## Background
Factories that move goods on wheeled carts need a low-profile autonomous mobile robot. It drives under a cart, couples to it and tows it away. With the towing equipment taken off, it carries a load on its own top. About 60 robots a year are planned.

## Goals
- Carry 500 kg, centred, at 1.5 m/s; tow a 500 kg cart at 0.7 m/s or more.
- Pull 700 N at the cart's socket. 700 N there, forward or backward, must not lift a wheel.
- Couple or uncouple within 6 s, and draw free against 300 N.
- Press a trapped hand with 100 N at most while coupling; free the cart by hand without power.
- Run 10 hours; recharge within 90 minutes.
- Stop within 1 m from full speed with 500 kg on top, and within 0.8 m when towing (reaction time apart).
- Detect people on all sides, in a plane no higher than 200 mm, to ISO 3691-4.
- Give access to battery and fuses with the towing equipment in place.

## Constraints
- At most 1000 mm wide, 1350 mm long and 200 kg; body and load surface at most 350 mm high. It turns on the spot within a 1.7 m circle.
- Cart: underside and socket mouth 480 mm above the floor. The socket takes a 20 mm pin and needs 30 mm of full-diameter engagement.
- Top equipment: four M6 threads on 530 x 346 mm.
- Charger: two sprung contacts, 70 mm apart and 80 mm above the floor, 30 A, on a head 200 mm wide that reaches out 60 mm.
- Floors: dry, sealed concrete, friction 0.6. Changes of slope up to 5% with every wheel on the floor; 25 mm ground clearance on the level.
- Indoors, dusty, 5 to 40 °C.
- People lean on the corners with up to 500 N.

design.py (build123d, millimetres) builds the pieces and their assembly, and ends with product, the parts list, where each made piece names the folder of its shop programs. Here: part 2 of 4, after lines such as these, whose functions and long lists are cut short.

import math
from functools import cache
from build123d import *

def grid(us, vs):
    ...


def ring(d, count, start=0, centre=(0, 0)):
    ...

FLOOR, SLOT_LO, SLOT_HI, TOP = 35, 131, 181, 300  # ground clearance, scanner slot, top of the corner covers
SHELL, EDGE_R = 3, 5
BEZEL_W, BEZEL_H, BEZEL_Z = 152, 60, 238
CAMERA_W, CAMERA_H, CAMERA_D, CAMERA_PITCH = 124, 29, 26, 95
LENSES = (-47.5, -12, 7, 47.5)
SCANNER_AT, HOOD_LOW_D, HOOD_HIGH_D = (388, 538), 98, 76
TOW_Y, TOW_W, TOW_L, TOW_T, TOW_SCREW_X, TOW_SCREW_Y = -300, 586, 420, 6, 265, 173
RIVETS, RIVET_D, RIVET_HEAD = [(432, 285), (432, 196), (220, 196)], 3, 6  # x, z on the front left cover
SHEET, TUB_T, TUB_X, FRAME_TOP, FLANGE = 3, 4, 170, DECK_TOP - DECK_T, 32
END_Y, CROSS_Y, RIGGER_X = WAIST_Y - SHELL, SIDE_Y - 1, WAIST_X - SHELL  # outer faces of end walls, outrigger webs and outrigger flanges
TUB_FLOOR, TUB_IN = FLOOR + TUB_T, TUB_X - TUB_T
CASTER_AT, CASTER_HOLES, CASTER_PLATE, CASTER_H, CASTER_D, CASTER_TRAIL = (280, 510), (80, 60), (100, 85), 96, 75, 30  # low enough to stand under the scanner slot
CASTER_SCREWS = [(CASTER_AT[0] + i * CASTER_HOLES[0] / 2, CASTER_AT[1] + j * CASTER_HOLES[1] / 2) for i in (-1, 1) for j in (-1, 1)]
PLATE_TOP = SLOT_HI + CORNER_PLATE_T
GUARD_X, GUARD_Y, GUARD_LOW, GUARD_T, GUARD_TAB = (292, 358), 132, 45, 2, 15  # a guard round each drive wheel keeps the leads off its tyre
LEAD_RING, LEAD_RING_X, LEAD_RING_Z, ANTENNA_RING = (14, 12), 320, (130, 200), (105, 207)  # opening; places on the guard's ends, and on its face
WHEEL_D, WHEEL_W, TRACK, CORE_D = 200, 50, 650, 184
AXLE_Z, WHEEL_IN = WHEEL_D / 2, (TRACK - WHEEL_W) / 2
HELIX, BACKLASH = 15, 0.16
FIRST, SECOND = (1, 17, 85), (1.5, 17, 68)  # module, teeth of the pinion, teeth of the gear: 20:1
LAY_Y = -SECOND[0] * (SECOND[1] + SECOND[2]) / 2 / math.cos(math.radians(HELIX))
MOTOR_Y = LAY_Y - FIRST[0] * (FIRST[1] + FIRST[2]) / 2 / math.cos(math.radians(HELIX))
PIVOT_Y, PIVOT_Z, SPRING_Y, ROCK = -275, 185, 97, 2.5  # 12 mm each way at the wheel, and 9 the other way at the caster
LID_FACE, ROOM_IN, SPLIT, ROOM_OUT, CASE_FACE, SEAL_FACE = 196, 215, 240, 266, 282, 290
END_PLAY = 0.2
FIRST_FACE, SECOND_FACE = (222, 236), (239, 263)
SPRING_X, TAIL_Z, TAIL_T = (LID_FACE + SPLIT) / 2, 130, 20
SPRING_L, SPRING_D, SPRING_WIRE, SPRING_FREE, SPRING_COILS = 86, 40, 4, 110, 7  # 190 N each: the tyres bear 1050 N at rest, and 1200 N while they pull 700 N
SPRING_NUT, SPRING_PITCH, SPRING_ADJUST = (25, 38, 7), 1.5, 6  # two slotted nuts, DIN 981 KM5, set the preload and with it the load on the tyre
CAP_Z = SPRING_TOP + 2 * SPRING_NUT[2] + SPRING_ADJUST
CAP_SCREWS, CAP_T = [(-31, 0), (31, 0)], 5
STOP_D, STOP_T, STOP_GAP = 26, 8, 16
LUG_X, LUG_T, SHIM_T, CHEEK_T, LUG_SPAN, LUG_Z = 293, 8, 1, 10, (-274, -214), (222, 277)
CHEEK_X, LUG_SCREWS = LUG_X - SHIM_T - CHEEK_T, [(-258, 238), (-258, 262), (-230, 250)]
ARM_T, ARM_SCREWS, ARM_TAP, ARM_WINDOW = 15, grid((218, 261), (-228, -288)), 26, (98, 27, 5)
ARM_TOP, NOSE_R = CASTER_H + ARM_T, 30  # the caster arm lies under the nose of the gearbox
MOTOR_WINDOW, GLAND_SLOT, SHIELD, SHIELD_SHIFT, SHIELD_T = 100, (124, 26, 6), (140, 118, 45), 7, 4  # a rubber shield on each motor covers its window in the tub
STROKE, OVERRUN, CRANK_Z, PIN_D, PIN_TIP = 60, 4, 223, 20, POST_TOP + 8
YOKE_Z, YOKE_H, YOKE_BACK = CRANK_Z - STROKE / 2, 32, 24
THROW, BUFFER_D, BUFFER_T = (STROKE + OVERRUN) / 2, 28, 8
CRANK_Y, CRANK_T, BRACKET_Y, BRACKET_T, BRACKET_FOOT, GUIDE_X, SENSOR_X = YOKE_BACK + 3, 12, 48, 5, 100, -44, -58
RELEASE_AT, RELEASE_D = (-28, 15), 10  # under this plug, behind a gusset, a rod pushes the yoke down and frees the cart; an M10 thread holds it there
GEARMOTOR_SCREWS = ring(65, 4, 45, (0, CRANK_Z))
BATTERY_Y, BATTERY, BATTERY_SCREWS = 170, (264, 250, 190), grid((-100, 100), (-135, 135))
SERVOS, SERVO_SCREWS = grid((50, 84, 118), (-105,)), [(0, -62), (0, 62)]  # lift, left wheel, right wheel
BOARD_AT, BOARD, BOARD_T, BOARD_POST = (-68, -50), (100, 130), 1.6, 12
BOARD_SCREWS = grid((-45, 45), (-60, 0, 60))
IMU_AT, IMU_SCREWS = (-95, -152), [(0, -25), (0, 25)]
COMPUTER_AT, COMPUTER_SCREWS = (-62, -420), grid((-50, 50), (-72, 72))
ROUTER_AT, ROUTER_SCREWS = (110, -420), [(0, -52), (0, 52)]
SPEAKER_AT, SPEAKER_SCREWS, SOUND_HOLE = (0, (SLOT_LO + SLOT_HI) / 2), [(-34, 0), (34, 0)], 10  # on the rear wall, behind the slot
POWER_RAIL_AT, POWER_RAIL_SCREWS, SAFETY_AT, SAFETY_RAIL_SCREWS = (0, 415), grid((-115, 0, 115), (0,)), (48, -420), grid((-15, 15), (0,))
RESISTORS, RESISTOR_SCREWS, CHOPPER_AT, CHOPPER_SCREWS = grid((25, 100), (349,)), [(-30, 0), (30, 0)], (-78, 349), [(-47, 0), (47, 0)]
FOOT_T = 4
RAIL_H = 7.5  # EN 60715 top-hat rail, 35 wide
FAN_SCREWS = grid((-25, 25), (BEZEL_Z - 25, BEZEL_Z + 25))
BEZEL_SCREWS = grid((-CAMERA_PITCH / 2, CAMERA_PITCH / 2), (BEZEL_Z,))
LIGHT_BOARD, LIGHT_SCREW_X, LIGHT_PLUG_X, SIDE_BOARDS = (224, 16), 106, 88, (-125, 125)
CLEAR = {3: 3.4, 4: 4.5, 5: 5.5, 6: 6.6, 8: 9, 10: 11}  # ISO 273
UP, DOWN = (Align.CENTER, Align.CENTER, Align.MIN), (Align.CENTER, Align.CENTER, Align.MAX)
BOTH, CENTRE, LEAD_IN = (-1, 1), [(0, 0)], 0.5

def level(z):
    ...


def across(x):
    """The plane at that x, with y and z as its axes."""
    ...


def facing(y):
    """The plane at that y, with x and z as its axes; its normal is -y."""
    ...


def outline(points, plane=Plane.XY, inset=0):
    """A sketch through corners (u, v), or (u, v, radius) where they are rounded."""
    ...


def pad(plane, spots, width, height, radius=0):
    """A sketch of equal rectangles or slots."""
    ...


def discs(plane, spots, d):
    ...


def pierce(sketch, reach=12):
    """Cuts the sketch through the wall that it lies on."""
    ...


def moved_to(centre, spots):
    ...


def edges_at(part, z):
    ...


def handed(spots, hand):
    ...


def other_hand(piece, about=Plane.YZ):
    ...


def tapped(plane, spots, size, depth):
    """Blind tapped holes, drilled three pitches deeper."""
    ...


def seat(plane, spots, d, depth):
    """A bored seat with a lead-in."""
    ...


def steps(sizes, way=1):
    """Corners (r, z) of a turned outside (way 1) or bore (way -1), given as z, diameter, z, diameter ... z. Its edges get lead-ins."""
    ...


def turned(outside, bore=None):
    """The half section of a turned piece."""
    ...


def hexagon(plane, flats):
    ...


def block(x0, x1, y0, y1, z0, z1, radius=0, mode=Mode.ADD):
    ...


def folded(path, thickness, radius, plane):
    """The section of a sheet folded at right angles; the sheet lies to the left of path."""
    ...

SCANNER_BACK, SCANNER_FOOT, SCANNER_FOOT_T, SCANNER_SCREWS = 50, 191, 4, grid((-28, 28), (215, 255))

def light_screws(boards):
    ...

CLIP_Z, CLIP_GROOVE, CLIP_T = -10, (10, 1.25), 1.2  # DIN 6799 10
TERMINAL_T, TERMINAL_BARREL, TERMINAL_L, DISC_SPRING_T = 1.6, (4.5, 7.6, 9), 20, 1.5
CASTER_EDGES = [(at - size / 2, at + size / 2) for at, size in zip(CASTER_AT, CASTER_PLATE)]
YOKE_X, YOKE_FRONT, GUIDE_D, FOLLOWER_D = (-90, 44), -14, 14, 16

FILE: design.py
KEYS = {10: (3, 3, 1.8, 1.4), 12: (4, 4, 2.5, 1.8), 14: (5, 5, 3, 2.3), 15: (5, 5, 3, 2.3), 30: (8, 7, 4, 3.3)}  # DIN 6885: width, height, depth in the shaft and in the hub


def keyway(d, z0, z1):
    """Through a hub, toward +x."""
    block(0, d / 2 + KEYS[d][3], -KEYS[d][0] / 2, KEYS[d][0] / 2, z0, z1, mode=Mode.SUBTRACT)


def keyseat(d, z, length):
    """In a shaft, toward +x."""
    extrude(pad(across(d / 2 - KEYS[d][2]), [(0, z)], KEYS[d][0], length, KEYS[d][0] / 2), amount=KEYS[d][1], mode=Mode.SUBTRACT)


CRANK_BORE = 14
KEY_TOP = CRANK_BORE / 2 - KEYS[CRANK_BORE][2] + KEYS[CRANK_BORE][1]


def make_crank():
    """Its arm points to -x, away from the key."""
    with BuildPart() as part:
        extrude(outline([(18, -18, 15), (18, 18, 15), (-THROW - 11, 10, 9), (-THROW - 11, -10, 9)]), amount=CRANK_T)
        pierce(discs(Plane.XY, CENTRE, CRANK_BORE), CRANK_T)
        keyway(CRANK_BORE, 0, CRANK_T)
        pierce(discs(Plane.XY, [(-THROW, 0)], 6), CRANK_T)
        extrude(discs(Plane.YZ, [(0, CRANK_T / 2)], 4), amount=20, mode=Mode.SUBTRACT)  # one set screw on the key
        extrude(discs(Plane.XZ, [(0, CRANK_T / 2)], 4), amount=-20, mode=Mode.SUBTRACT)  # and one square to it
    return part.part


# ---------------------------------------------------------------- Wheel drives
# The gears run in grease: the bearings are sealed (2RS), and case and lid are closed with flange sealant.
BEARINGS = {"6002": (15, 32, 9), "6004": (20, 42, 12), "6005": (25, 47, 12), "6007": (35, 62, 14), "6202": (15, 35, 11), "6204": (20, 47, 14)}
M5_FIT, N7_FIT = 0.01, 0.02  # bearing seats: m5 on the shafts, N7 where an outer ring is pressed in
PIVOT_SEAT = (BEARINGS["6204"][1] - N7_FIT, BEARINGS["6204"][2])
MAIN_SEAT = (BEARINGS["6007"][1], BEARINGS["6007"][2] + END_PLAY)  # H7: the case slides over this ring
RISE, NOSE_LOW, NOSE_END, NOSE_WINDOW = PIVOT_Z - AXLE_Z, ARM_TOP - AXLE_Z, PIVOT_Y - NOSE_R, ([(-194, 46)], 42)
ROCKER = [(64, 64, 12), (-140, 64, 60), (PIVOT_Y + 10, RISE + NOSE_R, NOSE_R), (NOSE_END, RISE + NOSE_R, NOSE_R), (NOSE_END, NOSE_LOW, 3), (-178, NOSE_LOW, 10),
          (-166, -32, 20), (-146, -55, 15), (-70, -64, 100), (64, -64, 14)]
TAIL = [(u, TAIL_Z - AXLE_Z + s * TAIL_T / 2, r) for s, u, r in ((-1, 64, 10), (-1, SPRING_Y + 25, 3), (1, SPRING_Y + 25, 3), (1, 64, 10))]
GEAR_ROOM = ((0, 57), (LAY_Y, 48), (MOTOR_Y, 26))
CASE_SCREWS = [(u, s * v) for u, v in ((50, 50), (-46, 55), (-112, 46)) for s in BOTH] + [(-258, 30), (-232, 80)]
DOWELS, CASE_SCREW_SEAT = [(56, 32), (-162, 0)], CASE_FACE - 7
DOWEL_SLOT, DOWEL_DEPTH = (8, 6.04), 12  # the case has a reamed hole for the first dowel, and for the second a slot that points at the first
DOWEL_LINE = math.degrees(math.atan2(DOWELS[0][1] - DOWELS[1][1], DOWELS[0][0] - DOWELS[1][0]))
AXLE_AT, LAY_AT, MOTOR_AT, PIVOT_AT = [(0, 0)], [(LAY_Y, 0)], [(MOTOR_Y, 0)], [(PIVOT_Y, RISE)]
SPIGOT_D, SPIGOT_H, MOTOR_D, FLANGE_D, FLANGE_T, MOTOR_BACK = 76, 3, 80, 104, 8, 100
MOTOR_SCREWS, BRAKE_SCREWS, HOOD_SCREWS, ENCODER_SCREWS = ring(92, 4, 45), ring(52, 3, 60), ring(70, 4, 45), ring(38, 2, 90)
SEAL, SEAL_BOSS_D, PIVOT_BORE, TAIL_HOLE = (35, 52, 7), 74, 38, 19
STATOR, BRAKE_BACK, ENCODER_BACK, REAR_WALL = (136, 186), 72, 52, 115
GLANDS, GLAND_SIZE = {"motor": 124, "encoder": 53}, {"motor": 16, "encoder": 12}  # place; thread, pitch 1.5
BRAKE_LEAD, LEAD_D, LEAD_SLOT = 85, 4, 12
BEARING_PLATE, PLATE_SCREWS, PLATE_TAP, WAVE_GAP = (36, 68, 2), ring(56, 3, 60), 9.5, 1.5  # the plate locates the rotor's 6004; a wave spring loads its 6002
SHIELD_Z = TUB_X + 0.2


def gear_room(plane=Plane.XY):
    with BuildSketch(plane) as sketch:
        for u, radius in GEAR_ROOM:
            with Locations((u, 0)):
                Circle(radius)
        fillet(sketch.vertices().filter_by(lambda v: abs(v.Y) > 1), 12)
    return sketch.sketch


def dowel_slot(plane, hand=1):
    with BuildSketch(plane) as sketch:
        with Locations(*handed(DOWELS[1:], hand)):
            SlotOverall(*DOWEL_SLOT, rotation=hand * DOWEL_LINE)
    return sketch.sketch


ARM_SEAT = Plane.XZ.offset(-NOSE_LOW)  # the nose's underside


@cache
def make_gear_lid_b():
    """The inner half of the right rocker: it carries the motor and the spring's tail."""
    with BuildPart() as part:
        extrude(outline(ROCKER + TAIL, level(LID_FACE)), amount=SPLIT - LID_FACE)
        extrude(gear_room(level(ROOM_IN)), amount=SPLIT - ROOM_IN, mode=Mode.SUBTRACT)
        seat(level(ROOM_IN), AXLE_AT, *BEARINGS["6005"][1:])
        seat(level(ROOM_IN), LAY_AT, *BEARINGS["6202"][1:])
        extrude(discs(level(ROOM_IN - BEARINGS["6005"][2] - 1), AXLE_AT, 40), amount=2, mode=Mode.SUBTRACT)
        extrude(discs(level(ROOM_IN - BEARINGS["6202"][2] - 1), LAY_AT, 29), amount=2, mode=Mode.SUBTRACT)
        seat(-level(LID_FACE), MOTOR_AT, SPIGOT_D, SPIGOT_H)
        seat(-level(LID_FACE + SPIGOT_H), MOTOR_AT, *BEARINGS["6004"][1:])
        pierce(discs(level(ROOM_IN), MOTOR_AT, 36))
        seat(-level(LID_FACE), handed(PIVOT_AT, -1), *PIVOT_SEAT)
        pierce(discs(level(SPLIT), PIVOT_AT, PIVOT_BORE), SPLIT)
        tapped(-level(LID_FACE), moved_to(MOTOR_AT[0], MOTOR_SCREWS), 5, 12)
        tapped(-level(LID_FACE + SPIGOT_H), moved_to(MOTOR_AT[0], PLATE_SCREWS), 4, PLATE_TAP)
        tapped(level(SPLIT), CASE_SCREWS, 6, 13)
        seat(level(SPLIT), DOWELS, 6, 10)
        pierce(discs(level(SPLIT), *NOSE_WINDOW), SPLIT)
        pierce(discs(Plane.XZ, [(SPRING_Y, SPRING_X)], TAIL_HOLE), RISE)
        tapped(ARM_SEAT, [(y, x) for x, y in ARM_SCREWS[:2]], 10, ARM_TAP)
    return part.part


def make_gear_lid_a():
    return other_hand(make_gear_lid_b(), Plane.XZ)


@cache
def make_gear_case_b():
    """The outer half of the right rocker, with the axle's main bearing and seal."""
    with BuildPart() as part:
        extrude(outline(ROCKER, level(SPLIT)), amount=CASE_FACE - SPLIT)
        extrude(discs(level(CASE_FACE), AXLE_AT, SEAL_BOSS_D), amount=SEAL_FACE - CASE_FACE)
        extrude(gear_room(level(SPLIT)), amount=ROOM_OUT - SPLIT, mode=Mode.SUBTRACT)
        seat(-level(ROOM_OUT), AXLE_AT, *MAIN_SEAT)
        seat(-level(ROOM_OUT), LAY_AT, BEARINGS["6202"][1], BEARINGS["6202"][2] + END_PLAY)
        extrude(discs(level(ROOM_OUT + BEARINGS["6202"][2] - 1), LAY_AT, 29), amount=2, mode=Mode.SUBTRACT)
        seat(level(SEAL_FACE), AXLE_AT, *SEAL[1:])
        pierce(discs(level(CASE_FACE), AXLE_AT, 48))
        seat(level(CASE_FACE), PIVOT_AT, *PIVOT_SEAT)
        pierce(discs(level(SPLIT), PIVOT_AT, PIVOT_BORE), SPLIT)
        pierce(discs(level(SPLIT), CASE_SCREWS, CLEAR[6]), SPLIT)
        extrude(discs(level(CASE_SCREW_SEAT), CASE_SCREWS, 11), amount=CASE_FACE - CASE_SCREW_SEAT, mode=Mode.SUBTRACT)
        seat(-level(SPLIT), handed(DOWELS[:1], -1), 6, DOWEL_DEPTH)
        extrude(dowel_slot(level(SPLIT)), amount=DOWEL_DEPTH, mode=Mode.SUBTRACT)
        chamfer(edges_at(part, SPLIT).sort_by_distance((*DOWELS[1], SPLIT))[:4], LEAD_IN)
        pierce(discs(level(SPLIT), *NOSE_WINDOW), SPLIT)
        tapped(ARM_SEAT, [(y, x) for x, y in ARM_SCREWS[2:]], 10, ARM_TAP)
    return part.part


def make_gear_case_a():
    return other_hand(make_gear_case_b(), Plane.XZ)


def make_caster_arm():
    """The bogie's front half, from the gearbox's nose to the caster; the left one lies turned over."""
    (x0, x1), (y0, y1) = CASTER_EDGES
    root, neck = ARM_SCREWS[0][1] + 17, -CROSS_Y - 20
    with BuildPart() as part:
        extrude(outline([(LID_FACE, root, 4), (CASE_FACE, root, 4), (CASE_FACE, neck, 20), (x1 + 2, -y0, 12), (x1 + 2, -y1, 10), (x0 - 2, -y1, 10), (x0 - 2, -y0, 20), (LID_FACE, neck, 20)]), amount=ARM_T)
        pierce(discs(Plane.XY, ARM_SCREWS, CLEAR[10]), ARM_T)
        pierce(discs(Plane.XY, handed(CASTER_SCREWS, -1), 8), ARM_T)
        pierce(discs(Plane.XY, handed([CASTER_AT], -1), 52), ARM_T)
        pierce(discs(Plane.XY, [(271, -445)], 44), ARM_T)
    return part.part


def make_bearing_plate():
    bore, d, thick = BEARING_PLATE
    with BuildPart() as part:
        extrude(discs(Plane.XY, CENTRE, d), amount=thick)
        pierce(discs(Plane.XY, CENTRE, bore))
        pierce(discs(Plane.XY, PLATE_SCREWS, CLEAR[4]))
    return part.part


def make_splash_shield():
    with BuildPart() as part:
        extrude(pad(Plane.XY, [(SHIELD_SHIFT, 0)], *SHIELD), amount=SHIELD_T)
        pierce(discs(Plane.XY, CENTRE, MOTOR_D + 0.1))
    return part.part


def tip_d(module, count):
    return module * (count / math.cos(math.radians(HELIX)) + 2)


def teeth(module, count, hand, z0, z1, middle, phase=0):
    """A helical involute gear from z0 to z1; at z = middle a tooth stands phase pitches from +x."""
    slant = math.radians(HELIX)
    r, pressure = module * count / 2 / math.cos(slant), math.atan(math.tan(math.radians(20)) / math.cos(slant))
    base, root, tip = r * math.cos(pressure), r - 1.25 * module, r + module
    involute = lambda a: math.tan(a) - a
    half = lambda at: (math.pi / 2 - BACKLASH / 2 / module) / count + involute(pressure) - involute(math.acos(min(base / at, 1)))
    twist = hand * math.tan(slant) / r
    spot = lambda at, a: Vector(at * math.cos(a), at * math.sin(a), z0)
    edges = []
    for k in range(count):
        a, pitch = 2 * math.pi * (k + phase) / count + twist * (z0 - middle), 2 * math.pi / count
        flanks = [[spot(at, a + s * half(at)) for at in (root, r, tip)] for s in BOTH]
        edges += [Edge.make_three_point_arc(*flanks[0]), Edge.make_line(flanks[0][2], flanks[1][2]), Edge.make_three_point_arc(*flanks[1][::-1]),
                  Edge.make_line(flanks[1][0], spot(root, a + pitch - half(root)))]
    return Solid.extrude_linear_with_rotation(Face(Wire(edges)), (0, 0, z0), (0, 0, z1 - z0), math.degrees(twist * (z1 - z0)))


FIRST_PINION, SECOND_PINION = (FIRST_FACE[0] - 1, FIRST_FACE[1] + 1), (FIRST_FACE[1], SECOND_FACE[1] + 1)
FRONT_BEARING = LID_FACE + SPIGOT_H
REAR_BEARING, BRAKE_HUB = REAR_WALL - BEARINGS["6002"][2], (81, 99)
ROTOR_SHAFT = (ENCODER_BACK + 1, 9.98, BRAKE_BACK + 2, 12 + M5_FIT, BRAKE_HUB[1], 15 + M5_FIT, REAR_WALL, 20, STATOR[1], 26,
               FRONT_BEARING, 20 + M5_FIT, FRONT_BEARING + BEARINGS["6004"][2], 14.5, FIRST_PINION[0])
LAYSHAFT = (ROOM_IN - BEARINGS["6202"][2], 15 + M5_FIT, SECOND_PINION[0], 21, ROOM_OUT, 15 + M5_FIT, ROOM_OUT + BEARINGS["6202"][2])
WHEEL_DISH = WHEEL_IN + WHEEL_W - 12
AXLE = (ROOM_IN - BEARINGS["6005"][2], 25 + M5_FIT, ROOM_IN, 30 + M5_FIT, SECOND_FACE[1], 42, ROOM_OUT, 35 + M5_FIT, WHEEL_IN, 29.98, WHEEL_DISH - 0.5)
ENCODER_KEY, BRAKE_KEY, LAY_KEY, GEAR_KEY, WHEEL_KEY = (10, 62, 10), (12, 90, 14), (15, 226, 16), (30, 250, 20), (30, WHEEL_IN + 18, 28)  # shaft, place, length


def make_rotor_shaft():
    with BuildPart() as part:
        revolve(turned(ROTOR_SHAFT[:-1] + (FIRST_PINION[0] + 2,)), Axis.Z)
        keyseat(*ENCODER_KEY)
        keyseat(*BRAKE_KEY)
        add(teeth(*FIRST[:2], 1, *FIRST_PINION, sum(FIRST_FACE) / 2))
    return part.part


def make_layshaft():
    with BuildPart() as part:
        revolve(turned(LAYSHAFT), Axis.Z)
        keyseat(*LAY_KEY)
        add(teeth(*SECOND[:2], -1, *SECOND_PINION, sum(SECOND_FACE) / 2))
    return part.part


FIRST_HUB, FIRST_BORE = (ROOM_IN, 23, FIRST_FACE[0]), (ROOM_IN, 15, FIRST_FACE[1])
SECOND_BORE = (SECOND_FACE[0], 30, SECOND_FACE[1])
FIRST_HOLES, SECOND_HOLES = (ring(52, 6, 30), 18), (ring(68, 6, 30), 18)


def hub_bore(sizes):
    revolve(outline([(0, sizes[0]), *steps(sizes, -1), (0, sizes[-1])], Plane.XZ), Axis.Z, mode=Mode.SUBTRACT)
    keyway(sizes[1], sizes[0], sizes[-1])


def make_first_gear():
    with BuildPart() as part:
        add(teeth(FIRST[0], FIRST[2], -1, *FIRST_FACE, sum(FIRST_FACE) / 2))
        revolve(turned(FIRST_HUB[:-1] + (FIRST_FACE[0] + 2,)), Axis.Z)
        hub_bore(FIRST_BORE)
        pierce(discs(level(FIRST_FACE[0]), *FIRST_HOLES), 30)
    return part.part


def make_second_gear():
    with BuildPart() as part:
        add(teeth(SECOND[0], SECOND[2], 1, *SECOND_FACE, sum(SECOND_FACE) / 2, 0.5))
        hub_bore(SECOND_BORE)
        pierce(discs(level(SECOND_FACE[0]), *SECOND_HOLES), 30)
    return part.part


def make_axle():
    with BuildPart() as part:
        revolve(turned(AXLE), Axis.Z)
        keyseat(*GEAR_KEY)
        keyseat(*WHEEL_KEY)
        tapped(level(AXLE[-1]), CENTRE, 10, 24)
    return part.part


def sleeve(bore, d, z0, z1):
    return (z0, d, z1), (z0, bore, z1)


def plain(sizes):
    with BuildPart() as part:
        revolve(turned(*sizes), Axis.Z)
    return part.part


GEAR_SPACER = sleeve(30.2, 36, ROOM_IN, SECOND_FACE[0])
PIVOT_SPACER = sleeve(20.2, 28, CASE_FACE, LUG_X - 0.1)


def make_gear_spacer():
    return plain(GEAR_SPACER)


def make_pivot_spacer():
    return plain(PIVOT_SPACER)


def make_wheel_washer():
    with BuildPart() as part:
        extrude(discs(Plane.XY, CENTRE, 44), amount=CAP_T)
        pierce(discs(Plane.XY, CENTRE, CLEAR[10]))
    return part.part


CORE = (WHEEL_IN, CORE_D, WHEEL_IN + WHEEL_W), (WHEEL_IN, 30, WHEEL_DISH, 165, WHEEL_IN + WHEEL_W)
CORE_HOLES = (ring(108, 6, 30), 42)


def make_wheel_core():
    with BuildPart() as part:
        revolve(turned(*CORE), Axis.Z)
        keyway(30, WHEEL_IN, WHEEL_DISH)
        pierce(discs(level(WHEEL_IN), *CORE_HOLES), WHEEL_W)
    return part.part


def make_tyre():
    """93 Shore A polyurethane; its flanks lean in from the middle for the mould."""
    z0, z1, r = WHEEL_IN + 1, WHEEL_IN + WHEEL_W - 1, WHEEL_D / 2
    with BuildPart() as part:
        revolve(outline([(CORE_D / 2, z0), (r, z0 + 0.5, 4), (r, z1 - 0.5, 4), (CORE_D / 2, z1)], Plane.XZ), Axis.Z)
    return part.part


MOTOR_HOUSING = ((MOTOR_BACK, MOTOR_D, SHIELD_Z + SHIELD_T, MOTOR_D + 2, LID_FACE - FLANGE_T, FLANGE_D, LID_FACE, SPIGOT_D - 0.04, LID_FACE + SPIGOT_H - 0.3),
                 (MOTOR_BACK, 26, REAR_BEARING - WAVE_GAP, 32, REAR_WALL, 66, STATOR[0], 70.04, LID_FACE + SPIGOT_H - 0.3))


def make_motor_housing():
    with BuildPart() as part:
        revolve(turned(*MOTOR_HOUSING), Axis.Z)
        pierce(discs(level(LID_FACE), MOTOR_SCREWS, CLEAR[5]))
        tapped(-level(MOTOR_BACK), BRAKE_SCREWS + HOOD_SCREWS, 4, 9.5)
        extrude(discs(Plane.YZ, [(0, GLANDS["motor"])], GLAND_SIZE["motor"]), amount=MOTOR_D, mode=Mode.SUBTRACT)
    return part.part


HOOD_SHOULDER, HOOD_NECK_D, HOOD_END = 63, 58, 42
MOTOR_COVER = (HOOD_END, HOOD_NECK_D, HOOD_SHOULDER, MOTOR_D, MOTOR_BACK)
MOTOR_COVER_BORE = [(23, HOOD_END + 3), *steps((HOOD_END + 3, 46, HOOD_SHOULDER + 4, 62, MOTOR_BACK), -1)[2:]]


def lead_slot(plane):
    """Open toward the cover's mouth; v is z."""
    return outline([(-LEAD_SLOT / 2, MOTOR_BACK), (-LEAD_SLOT / 2, BRAKE_LEAD - LEAD_SLOT / 2, 5), (LEAD_SLOT / 2, BRAKE_LEAD - LEAD_SLOT / 2, 5), (LEAD_SLOT / 2, MOTOR_BACK)], plane)


def make_motor_cover():
    """It slides on over the brake's lead; each channel of the encoder has a gland."""
    with BuildPart() as part:
        revolve(outline([(0, HOOD_END), *steps(MOTOR_COVER), *MOTOR_COVER_BORE[::-1], (0, MOTOR_COVER_BORE[0][1])], Plane.XZ), Axis.Z)
        pierce(discs(level(MOTOR_BACK), HOOD_SCREWS, CLEAR[4]), MOTOR_BACK)
        pierce(discs(Plane.YZ, [(0, GLANDS["encoder"])], GLAND_SIZE["encoder"]), MOTOR_D)
        extrude(lead_slot(Plane.YZ), amount=-MOTOR_D, mode=Mode.SUBTRACT)
    return part.part


def make_lead_seal():
    with BuildPart() as part:
        extrude(lead_slot(Plane.XY), amount=SHIELD_T)
        pierce(discs(Plane.XY, [(0, BRAKE_LEAD)], LEAD_D))
    return part.part


PIVOT_END = 14
PIVOT_PIN = (TUB_IN + 0.5, 16, TUB_X, 28, LID_FACE, 19.98, LUG_X, PIVOT_END - 0.02, LUG_X + LUG_T - 0.5)


def make_pivot_pin():
    with BuildPart() as part:
        revolve(turned(PIVOT_PIN), Axis.Z)
        tapped(-level(PIVOT_PIN[0]), CENTRE, 10, 22)
        tapped(level(PIVOT_PIN[-1]), CENTRE, 8, 20)
    return part.part


def make_lug_shim():
    """Chosen from 0.5 to 2 thick, so that the lug meets the pin's shoulder on the welded frame."""
    with BuildPart() as part:
        block(*LUG_SPAN, *LUG_Z, 0, SHIM_T, 6)
        pierce(discs(Plane.XY, LUG_SCREWS, CLEAR[10]))
    return part.part


def make_pivot_lug():
    """Hangs the pin's outer end from the cheek; the play of its holes sets the wheel square."""
    (y0, y1), (z0, z1), eye = LUG_SPAN, LUG_Z, 16
    with BuildPart() as part:
        extrude(outline([(PIVOT_Y - eye, PIVOT_Z - eye, 14), (PIVOT_Y + eye, PIVOT_Z - eye, 14), (y1, z0 + 12, 20), (y1, z1, 6), (y0, z1, 6), (PIVOT_Y - eye, z0, 20)]), amount=LUG_T)
        pierce(discs(Plane.XY, [(PIVOT_Y, PIVOT_Z)], PIVOT_END))
        pierce(discs(Plane.XY, LUG_SCREWS, CLEAR[10]))
    return part.part


BUMP_Z, DROOP_Z = TAIL_Z + TAIL_T / 2 + STOP_GAP, TAIL_Z - TAIL_T / 2 - STOP_GAP
SPRING_ROD, SPRING_THREAD = (DROOP_Z - STOP_T, 12, BUMP_Z + STOP_T, SPRING_NUT[0], CAP_Z), 32  # M25 x 1.5 at its top


def make_spring_rod():
    with BuildPart() as part:
        revolve(turned(SPRING_ROD), Axis.Z)
        tapped(level(CAP_Z), CENTRE, 8, 18)
        tapped(-level(SPRING_ROD[0]), CENTRE, 6, 15)
    return part.part


def make_spring_cap():
    with BuildPart() as part:
        extrude(pad(Plane.XY, CENTRE, 84, 52, 12), amount=CAP_T)
        pierce(discs(Plane.XY, CENTRE, CLEAR[8]))
        pierce(discs(Plane.XY, CAP_SCREWS, CLEAR[6]))
    return part.part


def tube(bore, d, length, z=0):
    with BuildPart() as part:
        extrude(discs(level(z), CENTRE, d), amount=length)
        pierce(discs(level(z), CENTRE, bore), length)
    return part.part


def make_stop_ring():
    return tube(SPRING_ROD[1] - 0.3, STOP_D, STOP_T)


def make_stop_washer():
    return tube(CLEAR[6], STOP_D + 2, SHEET)


def make_rocker_spring():  # its coils are drawn as their envelope
    return tube(SPRING_D - 2 * SPRING_WIRE, SPRING_D, SPRING_L)


# ---------------------------------------------------------------- Circuit boards
def make_control_board():
    with BuildPart() as part:
        extrude(pad(Plane.XY, CENTRE, *BOARD), amount=BOARD_T)
        pierce(discs(Plane.XY, BOARD_SCREWS, 3.2))
    return part.part


def make_light_board():
    with BuildPart() as part:
        extrude(pad(Plane.XY, CENTRE, *LIGHT_BOARD), amount=BOARD_T)
        pierce(discs(Plane.XY, light_screws((0,)), 3.2))
    return part.part


# ---------------------------------------------------------------- Standard parts
KEY_SIZE = {3: 2.5, 4: 3, 5: 4, 6: 5, 8: 6, 10: 8}


def screw(size, length, head, key, top, depth):
    r, lead = size / 2, min(0.12 * size, 0.6)
    with BuildPart() as part:
        revolve(outline([(0, -length), (r - lead, -length), (r, lead - length), *head, (0, top)], Plane.XZ), Axis.Z)
        extrude(hexagon(level(top), key), amount=-depth, mode=Mode.SUBTRACT)
    return part.part


@cache
def cap_screw(size, length):
    r = {3: 5.5, 4: 7, 5: 8.5, 6: 10, 8: 13, 10: 16}[size] / 2
    return screw(size, length, [(size / 2, 0), (r, 0), (r, 0.9 * size), (r - 0.1 * size, size)], KEY_SIZE[size], size, 0.55 * size)


@cache
def button_screw(size, length):
    d, high, key = {3: (5.7, 1.65, 2), 4: (7.6, 2.2, 2.5), 5: (9.5, 2.75, 3), 6: (10.5, 3.3, 4)}[size]
    return screw(size, length, [(size / 2, 0), (d / 2, 0), (d / 2, 0.15 * high), (0.45 * d, 0.4 * high), (0.33 * d, 0.78 * high), (0.23 * d, high)], key, high, 0.6 * high)


@cache
def flush_screw(size, length):
    return screw(size, length, [(size / 2, -0.62 * size), (1.12 * size, 0)], 3, 0, 2)


def set_screw(size, length):
    return screw(size, length, [(size / 2, 0)], size / 2, 0, size / 2)


def nut(size, flats, high):
    with BuildPart() as part:
        extrude(hexagon(Plane.XY, flats), amount=high)
        pierce(discs(Plane.XY, CENTRE, size), high)
    return part.part


def slotted_nut():
    with BuildPart() as part:
        add(tube(*SPRING_NUT))
        with PolarLocations(SPRING_NUT[1] / 2, 4):
            Box(4, 5, SPRING_NUT[2], align=UP, mode=Mode.SUBTRACT)
    return part.part


def ring_terminal():
    """DIN 46234; its barrel points to -y."""
    bore, d, length = TERMINAL_BARREL
    with BuildPart() as part:
        extrude(discs(Plane.XY, CENTRE, 14), amount=TERMINAL_T)
        block(-3, 3, length - TERMINAL_L - 1, 0, 0, TERMINAL_T)
        extrude(discs(facing(length - TERMINAL_L), [(0, d / 2)], d), amount=length)
        extrude(discs(facing(-TERMINAL_L), [(0, d / 2)], bore), amount=-length, mode=Mode.SUBTRACT)
        pierce(discs(Plane.XY, CENTRE, 6.4))
    return part.part


def e_clip():
    with BuildPart() as part:
        add(tube(CLIP_GROOVE[0], 20, CLIP_T))
        block(0, 10, -4.35, 4.35, 0, CLIP_T, mode=Mode.SUBTRACT)
    return part.part


def make_cover_rivet():
    with BuildPart() as part:
        r, barb = RIVET_D / 2 - 0.05, -SHELL - 0.2
        revolve(outline([(0, barb - 2), (1, barb - 2), (r + 0.4, barb), (r, barb), (r, 0), (RIVET_HEAD / 2, 0), (RIVET_HEAD / 2 - 0.6, 0.9, 1), (0, 1.2)], Plane.XZ), Axis.Z)
        block(-0.5, 0.5, -RIVET_D, RIVET_D, barb - 2, -0.5, mode=Mode.SUBTRACT)
    return part.part


def make_release_plug():
    r = RELEASE_D / 2
    with BuildPart() as part:
        revolve(outline([(0, 1), (r + 1, 1), (r + 1.5, 0), (r, 0), (r, -TOW_T), (r + 0.5, -TOW_T), (r - 0.5, -TOW_T - 2), (r - 2, -TOW_T - 2), (r - 2, -0.5), (0, -0.5)], Plane.XZ), Axis.Z)
    return part.part


@cache
def clinch_nut(size):
    shank, d, high = {4: (5.4, 7.9, 2), 5: (6.4, 8.7, 2), 6: (8.7, 11, 4)}[size]
    with BuildPart() as part:
        add(tube(size, d, high))
        add(tube(size, shank, 0.9, -0.9))
    return part.part


def standoff(size, flats, length, stud=None):
    with BuildPart() as part:
        extrude(hexagon(Plane.XY, flats), amount=length)
        if stud:
            Cylinder(size / 2, stud, align=DOWN)
        else:
            extrude(discs(Plane.XY, CENTRE, size), amount=14, mode=Mode.SUBTRACT)
        extrude(discs(level(length), CENTRE, size), amount=-14, mode=Mode.SUBTRACT)
    return part.part


def dowel(d, length):
    return plain(((0, d, length),))


def key(d, z, length):
    with BuildPart() as part:
        extrude(pad(across(d / 2 - KEYS[d][2]), [(0, z)], KEYS[d][0], length, KEYS[d][0] / 2), amount=KEYS[d][1])
    return part.part


def ring_d(name):
    return BEARINGS[name][0] + 0.32 * (BEARINGS[name][1] - BEARINGS[name][0])


def inner_ring(name):
    return tube(BEARINGS[name][0], ring_d(name), BEARINGS[name][2])

def outer_ring(name):
    """With its balls and seals."""
    _, d, wide = BEARINGS[name]
    r, rim = ring_d(name) / 2 + 0.05, d / 2 - 0.25 * (d - ring_d(name)) / 2
    with BuildPart() as part:
        revolve(outline([(r, 0.3), (rim, 0.3), (rim, 0), (d / 2, 0), (d / 2, wide), (rim, wide), (rim, wide - 0.3), (r, wide - 0.3)], Plane.XZ), Axis.Z)
    return part.part


def ball_track(name, play):
    _, _, wide = BEARINGS[name]
    r = ring_d(name) / 2 + play
    return outline([(r + 1, wide / 2 - 3), (r, wide / 2 - 3), (r - 1.5, wide / 2 - 1.5), (r - 1.5, wide / 2 + 1.5), (r, wide / 2 + 3), (r + 1, wide / 2 + 3)], Plane.XZ)


def make_main_inner_ring():
    with BuildPart() as part:
        add(inner_ring("6007"))
        revolve(ball_track("6007", 0), Axis.Z, mode=Mode.SUBTRACT)
    return part.part


def make_main_outer_ring():
    """Its balls run in the inner ring's track."""
    with BuildPart() as part:
        add(outer_ring("6007"))
        revolve(ball_track("6007", 0.05), Axis.Z)
    return part.part


def make_axle_seal():
    r, out, wide = SEAL[0] / 2, SEAL[1] / 2, SEAL[2]
    with BuildPart() as part:
        revolve(outline([(out, 0), (out, wide), (r + 0.6, wide), (r + 0.8, 3), (r - 0.15, 1.8), (r + 0.8, 0.6), (r + 2.5, 0.6), (r + 2.5, wide - 2), (out - 2, wide - 2), (out - 2, 0)], Plane.XZ), Axis.Z)
    return part.part


def grommet(hole, bore, wall):
    r = hole / 2
    with BuildPart() as part:
        revolve(outline([(bore / 2, -2.5), (r + 1, -2.5), (r + 1.5, 0), (r, 0), (r, wall), (r + 1.5, wall), (r + 1, wall + 2.5), (bore / 2, wall + 2.5)], Plane.XZ), Axis.Z)
    return part.part


GLAND_FORM = {12: (15, 16.6, 22, 7), 16: (19, 21.2, 25, 10)}  # by thread: across flats, dome, height, bore


def gland(size):
    flats, dome, high, bore = GLAND_FORM[size]
    with BuildPart() as part:
        revolve(outline([(0, -8), (size / 2, -8), (size / 2, 5.5), (dome / 2, 5.5), (dome / 2, high - 6), (size / 2, high), (0, high)], Plane.XZ), Axis.Z)
        extrude(hexagon(Plane.XY, flats), amount=3.5)
        pierce(discs(Plane.XY, CENTRE, bore), high)
    return part.part


RING_TAB, RING_START, RING_WALL = 4, 9.5, 2


def cable_ring(long, high):
    """For an opening of that size. Its screw is at the origin, the opening lies along y and z leaves the wall."""
    middle, end, top = RING_START + long / 2, RING_START + long + 2.5, high + 2 * RING_WALL
    with BuildPart() as part:
        extrude(outline([(-7, 0), (end, 0), (end, top, 6), (7, top, 6), (7, RING_TAB), (-7, RING_TAB)], Plane.YZ), amount=6, both=True)
        pierce(pad(Plane.YZ, [(middle, top / 2)], long, high, 4))
        pierce(pad(Plane.YZ, [(middle, top - 1)], 2, 4))
        pierce(discs(Plane.XY, CENTRE, CLEAR[4]))
    return part.part


# ---------------------------------------------------------------- Bought units
STATOR_LEAD = 30


def make_motor_stator():
    """Twelve teeth with their end turns, and the terminal of the leads."""
    with BuildPart() as part:
        add(tube(40, 70, STATOR[1] - STATOR[0], STATOR[0]))
        with Locations(level(STATOR[0] - 8)):
            with PolarLocations(26.5, 12):
                Box(10, 10, STATOR[1] - STATOR[0] + 16, align=UP)
        block(23, STATOR_LEAD, -4.5, 4.5, GLANDS["motor"] - 6, STATOR[0] - 7)
    return part.part


def make_motor_rotor():
    return tube(20.04, 39, STATOR[1] - STATOR[0], STATOR[0])


BRAKE_D, ENCODER_D, ENCODER_LEAD, HUB_SCREW_Z = 60, 30, 17, 64


def make_brake():
    with BuildPart() as part:
        revolve(turned((BRAKE_BACK, BRAKE_D, 88, BRAKE_D - 2, 97, BRAKE_D, MOTOR_BACK), (BRAKE_BACK, 22, 91, 45, 97, 22, MOTOR_BACK)), Axis.Z)
        pierce(discs(level(BRAKE_BACK), BRAKE_SCREWS, CLEAR[4]), 30)
        extrude(discs(level(BRAKE_BACK), ENCODER_SCREWS, 3), amount=7, mode=Mode.SUBTRACT)
    return part.part


def make_brake_disc():  # the disc floats on its hub's splines; both as one piece
    with BuildPart() as part:
        revolve(turned((BRAKE_HUB[0], 20, 91.3, 44, 96.7, 20, BRAKE_HUB[1])), Axis.Z)
        hub_bore((BRAKE_HUB[0], 12, BRAKE_HUB[1]))
    return part.part


def make_encoder():  # its foot is a spring coupling, drawn as a plate
    with BuildPart() as part:
        add(tube(17, ENCODER_D, BRAKE_BACK - ENCODER_BACK, ENCODER_BACK))
        block(-6, 6, -24, 24, BRAKE_BACK - 2, BRAKE_BACK, 3)
        block(-10, 10, -10, 10, ENCODER_BACK - 3, ENCODER_BACK, 8)
        for s in BOTH:
            block(*sorted((s * 9, s * ENCODER_LEAD)), -5, 5, ENCODER_BACK - 3, ENCODER_BACK + 5)
        pierce(discs(level(BRAKE_BACK), CENTRE, 17), 3)
        extrude(discs(Plane.YZ, [(0, HUB_SCREW_Z)], 4), amount=-ENCODER_D, mode=Mode.SUBTRACT)
        pierce(discs(level(BRAKE_BACK), ENCODER_SCREWS, CLEAR[3]), 3)
    return part.part


def make_encoder_hub():
    """A key turns it; the set screw opposite only takes up the play."""
    with BuildPart() as part:
        add(tube(10, 16.6, 16, ENCODER_BACK + 2))
        keyway(10, ENCODER_BACK, BRAKE_BACK)
        extrude(discs(Plane.YZ, [(0, HUB_SCREW_Z)], 3), amount=-ENCODER_D, mode=Mode.SUBTRACT)
    return part.part


CASTER_PLATE_T, RACE_FOOT, CASTER_AXLE, CASTER_WHEEL_X = 4, CASTER_H - 13, 12, 14


def make_caster_plate():
    with BuildPart() as part:
        extrude(pad(level(CASTER_H), CENTRE, *CASTER_PLATE, 10), amount=-CASTER_PLATE_T)
        revolve(turned((RACE_FOOT, 72, CASTER_H - 1), (RACE_FOOT, 48, CASTER_H - 1)), Axis.Z)
        pierce(discs(level(CASTER_H), [(x - CASTER_AT[0], y - CASTER_AT[1]) for x, y in CASTER_SCREWS], CLEAR[8]))
    return part.part


def make_caster_fork():
    axle = (CASTER_TRAIL, CASTER_D / 2)
    with BuildPart() as part:
        revolve(turned((RACE_FOOT - 5, 70, RACE_FOOT - 0.05, 47.9, CASTER_H - CASTER_PLATE_T - 1)), Axis.Z)
        for x in (-30, 26):
            extrude(outline([(-17, RACE_FOOT - 3), (axle[0] - 8, axle[1] - 12, 8), (axle[0] + 15, axle[1] - 12, 8), (17, RACE_FOOT - 3)], across(x)), amount=4)
        extrude(discs(Plane.YZ, [axle], CASTER_AXLE), amount=32, both=True)
        extrude(discs(Plane.YZ, [axle], 20), amount=2.8, both=True)
    return part.part


def make_caster_wheel():
    with BuildPart() as part:
        r, bore = CASTER_D / 2, CASTER_AXLE / 2 + 0.03
        revolve(outline([(bore, -11), (16, -11), (18, -7), (27, -7), (29, -11), (r, -11, 3), (r, 11, 3), (29, 11), (27, 7), (18, 7), (16, 11), (bore, 11)], Plane.XZ), Axis.Z)
    return part.part


GEARMOTOR_Y, LIFT_MOTOR_X = BRACKET_Y + BRACKET_T, 30
LIFT_PLUG_X, LIFT_PLUG_Y, LIFT_PLUGS = 14, GEARMOTOR_Y + 63, {"motor": 188, "encoder": 204}  # above the tray, in reach from the hatch


def make_lift_gearmotor():
    y = GEARMOTOR_Y
    with BuildPart() as part:
        extrude(pad(facing(y), [(8, CRANK_Z)], 96, 80, 10), amount=-56)
        block(LIFT_MOTOR_X - 26, LIFT_MOTOR_X + 26, y + 2, y + 54, CRANK_Z - 70, CRANK_Z - 39, 8)
        block(LIFT_MOTOR_X - 20, LIFT_MOTOR_X + 20, y + 8, y + 48, 70, CRANK_Z - 69, 6)
        block(LIFT_PLUG_X - 10, LIFT_PLUG_X + 10, y + 48, LIFT_PLUG_Y, LIFT_PLUGS["motor"] - 11, LIFT_PLUGS["encoder"] + 11, 2)
        extrude(pad(facing(LIFT_PLUG_Y), grid((LIFT_PLUG_X,), LIFT_PLUGS.values()), 14, 10, 1), amount=SOCKET, mode=Mode.SUBTRACT)
        extrude(discs(facing(y), [(0, CRANK_Z)], 25), amount=-40, mode=Mode.SUBTRACT)
        extrude(discs(facing(y), GEARMOTOR_SCREWS, 6), amount=-12, mode=Mode.SUBTRACT)
    return part.part


def crank_key(mode=Mode.ADD):
    """Square-ended and as long as the crank is thick, in a keyway that is open at the shaft's end."""
    width, high, *_ = KEYS[CRANK_BORE]
    block(KEY_TOP - high, KEY_TOP, -width / 2, width / 2, 0, CRANK_T, mode=mode)


def make_crank_key():
    with BuildPart() as part:
        crank_key()
    return part.part


def make_lift_shaft():
    """Drawn like the crank: z = 0 is the crank's front face."""
    with BuildPart() as part:
        revolve(turned((0, CRANK_BORE, CRANK_T, 20, GEARMOTOR_Y - CRANK_Y, 24.9, GEARMOTOR_Y - CRANK_Y + 39.9)), Axis.Z)
        crank_key(Mode.SUBTRACT)
    return part.part


def make_cam_follower():
    with BuildPart() as part:
        revolve(turned((-16, 6, 0, 11, 1, FOLLOWER_D, 12)), Axis.Z)
        extrude(hexagon(level(12), 4), amount=-3, mode=Mode.SUBTRACT)
    return part.part


SENSOR_BACK = 26


def proximity_switch(d, gap, flats):
    with BuildPart() as part:
        revolve(turned((YOKE_BACK + gap - GEARMOTOR_Y, d, SENSOR_BACK)), Axis.Z)
        extrude(hexagon(Plane.XY, flats), amount=4)
    return part.part


SCANNER_TOP, SCANNER_PLUGS = 272, (226, 244)


def make_scanner():
    """It hangs head down; its axis is z."""
    with BuildPart() as part:
        extrude(outline([(-53, SCANNER_BACK, 4), (-53, -53, 50), (53, -53, 50), (53, SCANNER_BACK, 4)], level(PLATE_TOP + 4)), amount=SCANNER_TOP - PLATE_TOP - 4)
        fillet(edges_at(part, SCANNER_TOP), 3)
        extrude(discs(facing(SCANNER_BACK), SCANNER_SCREWS, 5), amount=10, mode=Mode.SUBTRACT)
        extrude(discs(facing(SCANNER_BACK), grid((0,), SCANNER_PLUGS), 12), amount=5, mode=Mode.SUBTRACT)
    return part.part


def make_scanner_hood():
    low, r, neck = SLOT_LO + 1.5, HOOD_LOW_D / 2, HOOD_HIGH_D / 2
    with BuildPart() as part:
        with BuildSketch(Plane.XZ):
            with BuildLine():
                Polyline((neck, SLOT_HI - 6), (neck, PLATE_TOP + 4), (0, PLATE_TOP + 4), (0, low), (r, low), (r, low + 4), (r - 1.5, low + 5))
                ThreePointArc((r - 1.5, low + 5), (r - 4, low + 25), (neck, SLOT_HI - 6))
            make_face()
        revolve(axis=Axis.Z)
    return part.part


def make_camera():
    """Its back is on z = 0."""
    with BuildPart() as part:
        extrude(pad(Plane.XY, CENTRE, CAMERA_W, CAMERA_H, 15), amount=CAMERA_D)
        fillet(edges_at(part, CAMERA_D), 1.5)
        extrude(pad(level(CAMERA_D), CENTRE, CAMERA_W - 7, CAMERA_H - 7, 15), amount=-3, mode=Mode.SUBTRACT)
        extrude(discs(Plane.XY, [(x, 0) for x, _ in BEZEL_SCREWS], 4), amount=5, mode=Mode.SUBTRACT)
        extrude(pad(Plane.XY, CENTRE, 12, 7, 3), amount=3, mode=Mode.SUBTRACT)
    return part.part


def make_camera_face():
    with BuildPart() as part:
        extrude(pad(level(CAMERA_D - 3), CENTRE, CAMERA_W - 7, CAMERA_H - 7, 15), amount=2.6)
        pierce(discs(level(CAMERA_D), grid(LENSES, (0,)), 9))
    return part.part


def make_camera_lens():
    with BuildPart() as part:
        Cylinder(4.5, 2.2, align=UP)
        fillet(edges_at(part, 2.2), 1.2)
    return part.part


SOCKET = 5  # depth of the plug sockets in the electric units


def sockets(z, spots, width=9, length=9):
    extrude(pad(level(z), spots, width, length, 1), amount=-SOCKET, mode=Mode.SUBTRACT)


def feet(width, length, spots, size):
    block(-width / 2, width / 2, -length / 2, length / 2, 0, FOOT_T, 3)
    pierce(discs(Plane.XY, spots, CLEAR[size]), FOOT_T)


BATTERY_PORTS = {"plus": (8, 100), "minus": (-8, 100), "CAN": (-90, 100), "enable": (-110, 60)}


def make_battery():
    w, long, high = BATTERY
    with BuildPart() as part:
        block(-w / 2, w / 2, -long / 2, long / 2, 0, high - 14, 6)
        block(-w / 2 + 2, w / 2 - 2, -long / 2 + 2, long / 2 - 2, high - 14, high - 12, 6)
        block(-w / 2, w / 2, -long / 2, long / 2, high - 12, high, 6)
        feet(w - 30, long + 44, BATTERY_SCREWS, 8)
        for x in (-70, 60):
            extrude(folded([(50, high), (50, high + 30), (-50, high + 30), (-50, high)], 8, 4, across(x)), amount=10)
        sockets(high, BATTERY_PORTS.values(), 13, 13)
    return part.part


SERVO_H, SERVO_PORTS, SERVO_TOP = 80, {"motor": 16, "encoder": 32, "power": 64}, {"CAN in": (0, 48), "CAN out": (0, 32), "STO in": (0, -40), "STO out": (0, -20)}


def make_servo_drive():
    with BuildPart() as part:
        block(-15, 15, -55, 55, 0, SERVO_H, 2)
        feet(30, 136, SERVO_SCREWS, 4)
        extrude(pad(across(15), grid(range(-45, 46, 9), (42,)), 5, 64), amount=-3, mode=Mode.SUBTRACT)
        extrude(pad(facing(55), grid((0,), SERVO_PORTS.values()), 18, 10, 1), amount=SOCKET, mode=Mode.SUBTRACT)
        sockets(SERVO_H, SERVO_TOP.values())
    return part.part


COMPUTER_H, COMPUTER_PORTS = 60, {"board": (62, 45), "router": (62, 20), "speaker": (62, -5), "camera": (62, -30)}


def make_computer():
    with BuildPart() as part:
        block(-75, 75, -65, 65, 0, COMPUTER_H, 4)
        feet(130, 158, COMPUTER_SCREWS, 4)
        extrude(pad(level(COMPUTER_H), grid(range(-64, 45, 9), (0,)), 6, 140), amount=-12, mode=Mode.SUBTRACT)
        sockets(COMPUTER_H, COMPUTER_PORTS.values(), 13, 14)
    return part.part


ROUTER_H, ROUTER_PORTS = 74, {"computer": (-12, -28), "front scanner": (12, -28), "rear scanner": (-12, 0), "safety": (12, 0), "left antenna": (-12, 28), "right antenna": (12, 28)}


def make_router():
    with BuildPart() as part:
        block(-25, 25, -44, 44, 0, ROUTER_H, 4)
        feet(40, 118, ROUTER_SCREWS, 4)
        sockets(ROUTER_H, ROUTER_PORTS.values(), 13, 14)
    return part.part


RESISTOR_H, RESISTOR_PORTS, CHOPPER_H, CHOPPER_PORTS = 16, grid((-16, 16), (0,)), 28, grid((20, 34), (0,))


def make_precharge_resistor():
    with BuildPart() as part:
        block(-25, 25, -8, 8, 0, RESISTOR_H, 1)
        feet(70, 20, RESISTOR_SCREWS, 4)
        sockets(RESISTOR_H, RESISTOR_PORTS, 6, 6)
    return part.part


def make_brake_chopper():
    with BuildPart() as part:
        block(-42, 42, -16, 16, 0, CHOPPER_H, 2)
        feet(104, 30, CHOPPER_SCREWS, 4)
        extrude(pad(level(CHOPPER_H), grid(range(-34, 7, 8), (0,)), 4, 40), amount=-8, mode=Mode.SUBTRACT)
        sockets(CHOPPER_H, CHOPPER_PORTS)
    return part.part


IMU_H, SPEAKER_H, SPEAKER_FOOT = 18, 24, 3


def make_inertial_unit():
    with BuildPart() as part:
        block(-17, 17, -18, 18, 0, IMU_H, 3)
        feet(30, 62, IMU_SCREWS, 4)
        sockets(IMU_H, CENTRE)
    return part.part


def make_speaker():
    with BuildPart() as part:
        revolve(outline([(22, 0), (27, 0), (27, 6), (16, 15), (16, SPEAKER_H), (0, SPEAKER_H), (0, 9), (8, 9)], Plane.XZ), Axis.Z)
        extrude(pad(Plane.XY, SPEAKER_SCREWS, 18, 14, 3), amount=SPEAKER_FOOT)
        pierce(discs(Plane.XY, SPEAKER_SCREWS, CLEAR[3]))
        sockets(SPEAKER_H, CENTRE)
    return part.part


FAN_T = 25


def make_fan():  # frame and impeller as one piece
    with BuildPart() as part:
        block(-30, 30, -30, 30, 0, FAN_T, 4)
        extrude(discs(Plane.XY, CENTRE, 57), amount=FAN_T, mode=Mode.SUBTRACT)
        Cylinder(13, FAN_T, align=UP)
        with Locations(level(FAN_T / 2)):
            with PolarLocations(20, 7):
                Box(18, 14, 1.2, rotation=(40, 0, 0))
        pierce(discs(Plane.XY, [(x, z - BEZEL_Z) for x, z in FAN_SCREWS], CLEAR[4]), FAN_T)
    return part.part


def din_rail(length, spots):
    with BuildPart() as part:
        half = [(17.5, RAIL_H), (12.5, RAIL_H), (12.5, 1)], [(13.5, 0), (13.5, RAIL_H - 1), (17.5, RAIL_H - 1)]
        mirrored = lambda points: [(-u, v) for u, v in points[::-1]]
        extrude(outline(half[0] + mirrored(half[0]) + mirrored(half[1]) + half[1], Plane.YZ), amount=length / 2, both=True)
        pierce(discs(Plane.XY, spots, CLEAR[5]))
    return part.part


# On the rail: x, width, height of the terminals, height of the nose, rows of terminals
CONTACTOR, BUS = (45, 55, 78, (-41, 41, -28, 28)), (28, 45, 45, (-40, -20, 0, 20, 40))  # a contactor's inner rows are taps on its poles
RAIL_UNITS = {"converter": (-116, 40, 85, 95, (-35, 35)), "charge relay": (-72.5, *CONTACTOR), "bus": (-35, *BUS), "breaker": (-2, 36, 50, 68, (-35, 35)),
              "first contactor": (39.5, *CONTACTOR), "second contactor": (85.5, *CONTACTOR), "drive bus": (123, *BUS),
              "safety": (SAFETY_AT[0], 45, 90, 90, (-40, -24, -8, 8, 24, 40))}
RAIL_UNIT_HALF, SAFETY_X, SAFETY_PORTS = 48, 11, {"encoder": 32, "brake": 45}  # sockets for both wheels in the safety controller's back
FUSE_ROWS, FUSE_BLADES = (-30, -10, 10, 30), (14.5, 1)


def make_fuse():
    """ISO 8820-3 type C; it stands on z = 0."""
    with BuildPart() as part:
        block(-9.5, 9.5, -2.5, 2.5, 0, 12, 1)
        extrude(pad(Plane.XY, CENTRE, *FUSE_BLADES, 1), amount=-SOCKET)
    return part.part


def rail_unit(name):
    """Its foot clips on the rail, whose top is z = 0."""
    _, wide, shoulder, nose, rows = RAIL_UNITS[name]
    with BuildPart() as part:
        block(-wide / 2, wide / 2, -RAIL_UNIT_HALF, RAIL_UNIT_HALF, -4, shoulder, 2)
        extrude(outline([(-17.6, 0), (17.6, 0), (17.6, -1.05), (17, -1.05), (18, -4), (-18, -4), (-17, -1.05), (-17.6, -1.05)], Plane.YZ), amount=wide, both=True, mode=Mode.SUBTRACT)
        sockets(shoulder, grid((-wide / 4, wide / 4), rows))
        if "bus" in name:
            sockets(shoulder, grid((0,), FUSE_ROWS), *FUSE_BLADES)
        if name == "safety":
            extrude(pad(facing(RAIL_UNIT_HALF), grid((-SAFETY_X, SAFETY_X), SAFETY_PORTS.values()), 9, 9, 1), amount=SOCKET, mode=Mode.SUBTRACT)
        if nose > shoulder:
            block(-wide / 2, wide / 2, -22, 22, shoulder, nose)
            if name == "breaker":
                block(-14, 14, -4, 4, nose, nose + 9, 2)
            else:
                sockets(nose, CENTRE)
    return part.part


CONTROL_BACK = 42


def panel_unit(front, back=CONTROL_BACK):
    """A unit for a 22 mm hole: the panel's face is z = 0."""
    with BuildPart() as part:
        revolve(outline([(0, -back), (10, -back), (10, -14), (11, -14), (11, 0), *front], Plane.XZ), Axis.Z)
    return part.part


def make_stop_button():
    return panel_unit([(15, 0), (15, 9), (10, 10), (10, 15), (20, 19), (20, 27, 4), (10, 31), (0, 31)])


def make_start_button():
    return panel_unit([(14.5, 0), (14.5, 8), (12, 9), (11, 9), (11, 13, 1.5), (0, 13)])


def make_antenna():
    return panel_unit([(32, 0), (32, 7, 4), (0, 8)], 18)


SOCKET_BACK = 30


def make_charge_socket():  # with its cap on
    return panel_unit([(14.5, 0), (14.5, 2), (12, 2), (12, 4.5, 1), (0, 4.5)], SOCKET_BACK)


def make_switch_plate():
    with BuildPart() as part:
        add(panel_unit([(14, 0), (14, 2), (0, 2)]))
        block(-24, 24, -24, 24, 0, 8, 4)
    return part.part


def make_switch_knob():
    with BuildPart() as part:
        extrude(discs(level(8), CENTRE, 36), amount=6)
        block(-5, 5, -19, 22, 14, 28, 4.5)
    return part.part


# ---------------------------------------------------------------- Harness
BOARD_PLUGS = {"supply": (-18, 55), "battery": (8, 55), "charge relay": (27, 55),
               "fan": (-42, 44), "rear light": (-42, 27), "start": (-42, 12), "left light": (-42, -10), "front light": (-42, -25), "safety": (-42, -43),
               "inertial": (42, 30), "servos": (42, 12), "right light": (42, -12), "pin down": (42, -30), "pin up": (20, -56), "computer": (-12, -56)}
LEAD_OFF = RING_WALL + LEAD_RING[1] / 2  # the middle of a lead ring, from the guard
RISER_X, RISER_Y = LEAD_RING_X + RING_START + LEAD_RING[0] / 2, GUARD_Y + LEAD_OFF
RED, BLACK, ORANGE, GREY, GREEN, YELLOW = (f"{colour} rubber" for colour in ("red", "black", "orange", "grey", "green", "yellow"))


def cable(d, finish, *corners, ends_on=None, moving=2):
    """A cable along those corners, bent at 3.3 diameters; its last points ride on the body ends_on."""
    spots = [Vector(c) for c in corners]
    ways = [(b - a).normalized() for a, b in zip(spots, spots[1:])]
    through = [(spots[0], ways[0])]
    for spot, before, after in zip(spots[1:-1], ways, ways[1:]):
        back = 3.3 * d * math.tan(math.radians(before.get_angle(after)) / 2)
        through += [(spot - before * back, before), (spot + after * back, after)] if back > 0.5 else [(spot, after)]
    through.append((spots[-1], ways[-1]))
    body = lambda k: ends_on if ends_on and k >= len(through) - moving else "frame"
    return {"d": d, "finish": finish, "through": [[body(k), [round(v, 2) for v in spot], [round(v, 3) for v in way]] for k, (spot, way) in enumerate(through)]}


def twin(*corners):
    """A red and a black core side by side."""
    spots, aside = [Vector(c) for c in corners], Vector(1, 1, 1) * 0.9
    ends = {0: (spots[1] - spots[0]).normalized(), len(spots) - 1: (spots[-1] - spots[-2]).normalized()}
    shifts = [aside - ends[k] * aside.dot(ends[k]) if k in ends else aside for k in range(len(spots))]
    return [cable(1.6, colour, *(spot + shift * s for spot, shift in zip(spots, shifts))) for s, colour in zip(BOTH, (RED, BLACK))]


def rise(start, z, *plan):
    """Up from a terminal to height z, then level through the plan's points."""
    return [start, *((x, y, z) for x, y in (start[:2], *plan))]


def over(start, end, z, *plan):
    return [*rise(start, z, *plan, end[:2]), end]


def lane(x, y0, y1, start=True, end=True):
    """The stretch beside a wall of the tub, between two places."""
    step = math.copysign(35, y1 - y0)
    return (x, y0 + step * start), (x, y1 - step * end)


def along(start, end, x, z):
    return over(start, end, z, *lane(x, start[1], end[1]))


def terminal(name, pole, row):
    x, wide, shoulder, _, rows = RAIL_UNITS[name]
    return (x + pole * wide / 4, (SAFETY_AT if name == "safety" else POWER_RAIL_AT)[1] + rows[row], TUB_FLOOR + RAIL_H + shoulder - SOCKET)


def coil(name):
    return (RAIL_UNITS[name][0], POWER_RAIL_AT[1], TUB_FLOOR + RAIL_H + RAIL_UNITS[name][3] - SOCKET)


def port(centre, spot, z):
    return (*moved_to(centre, [spot])[0], z)
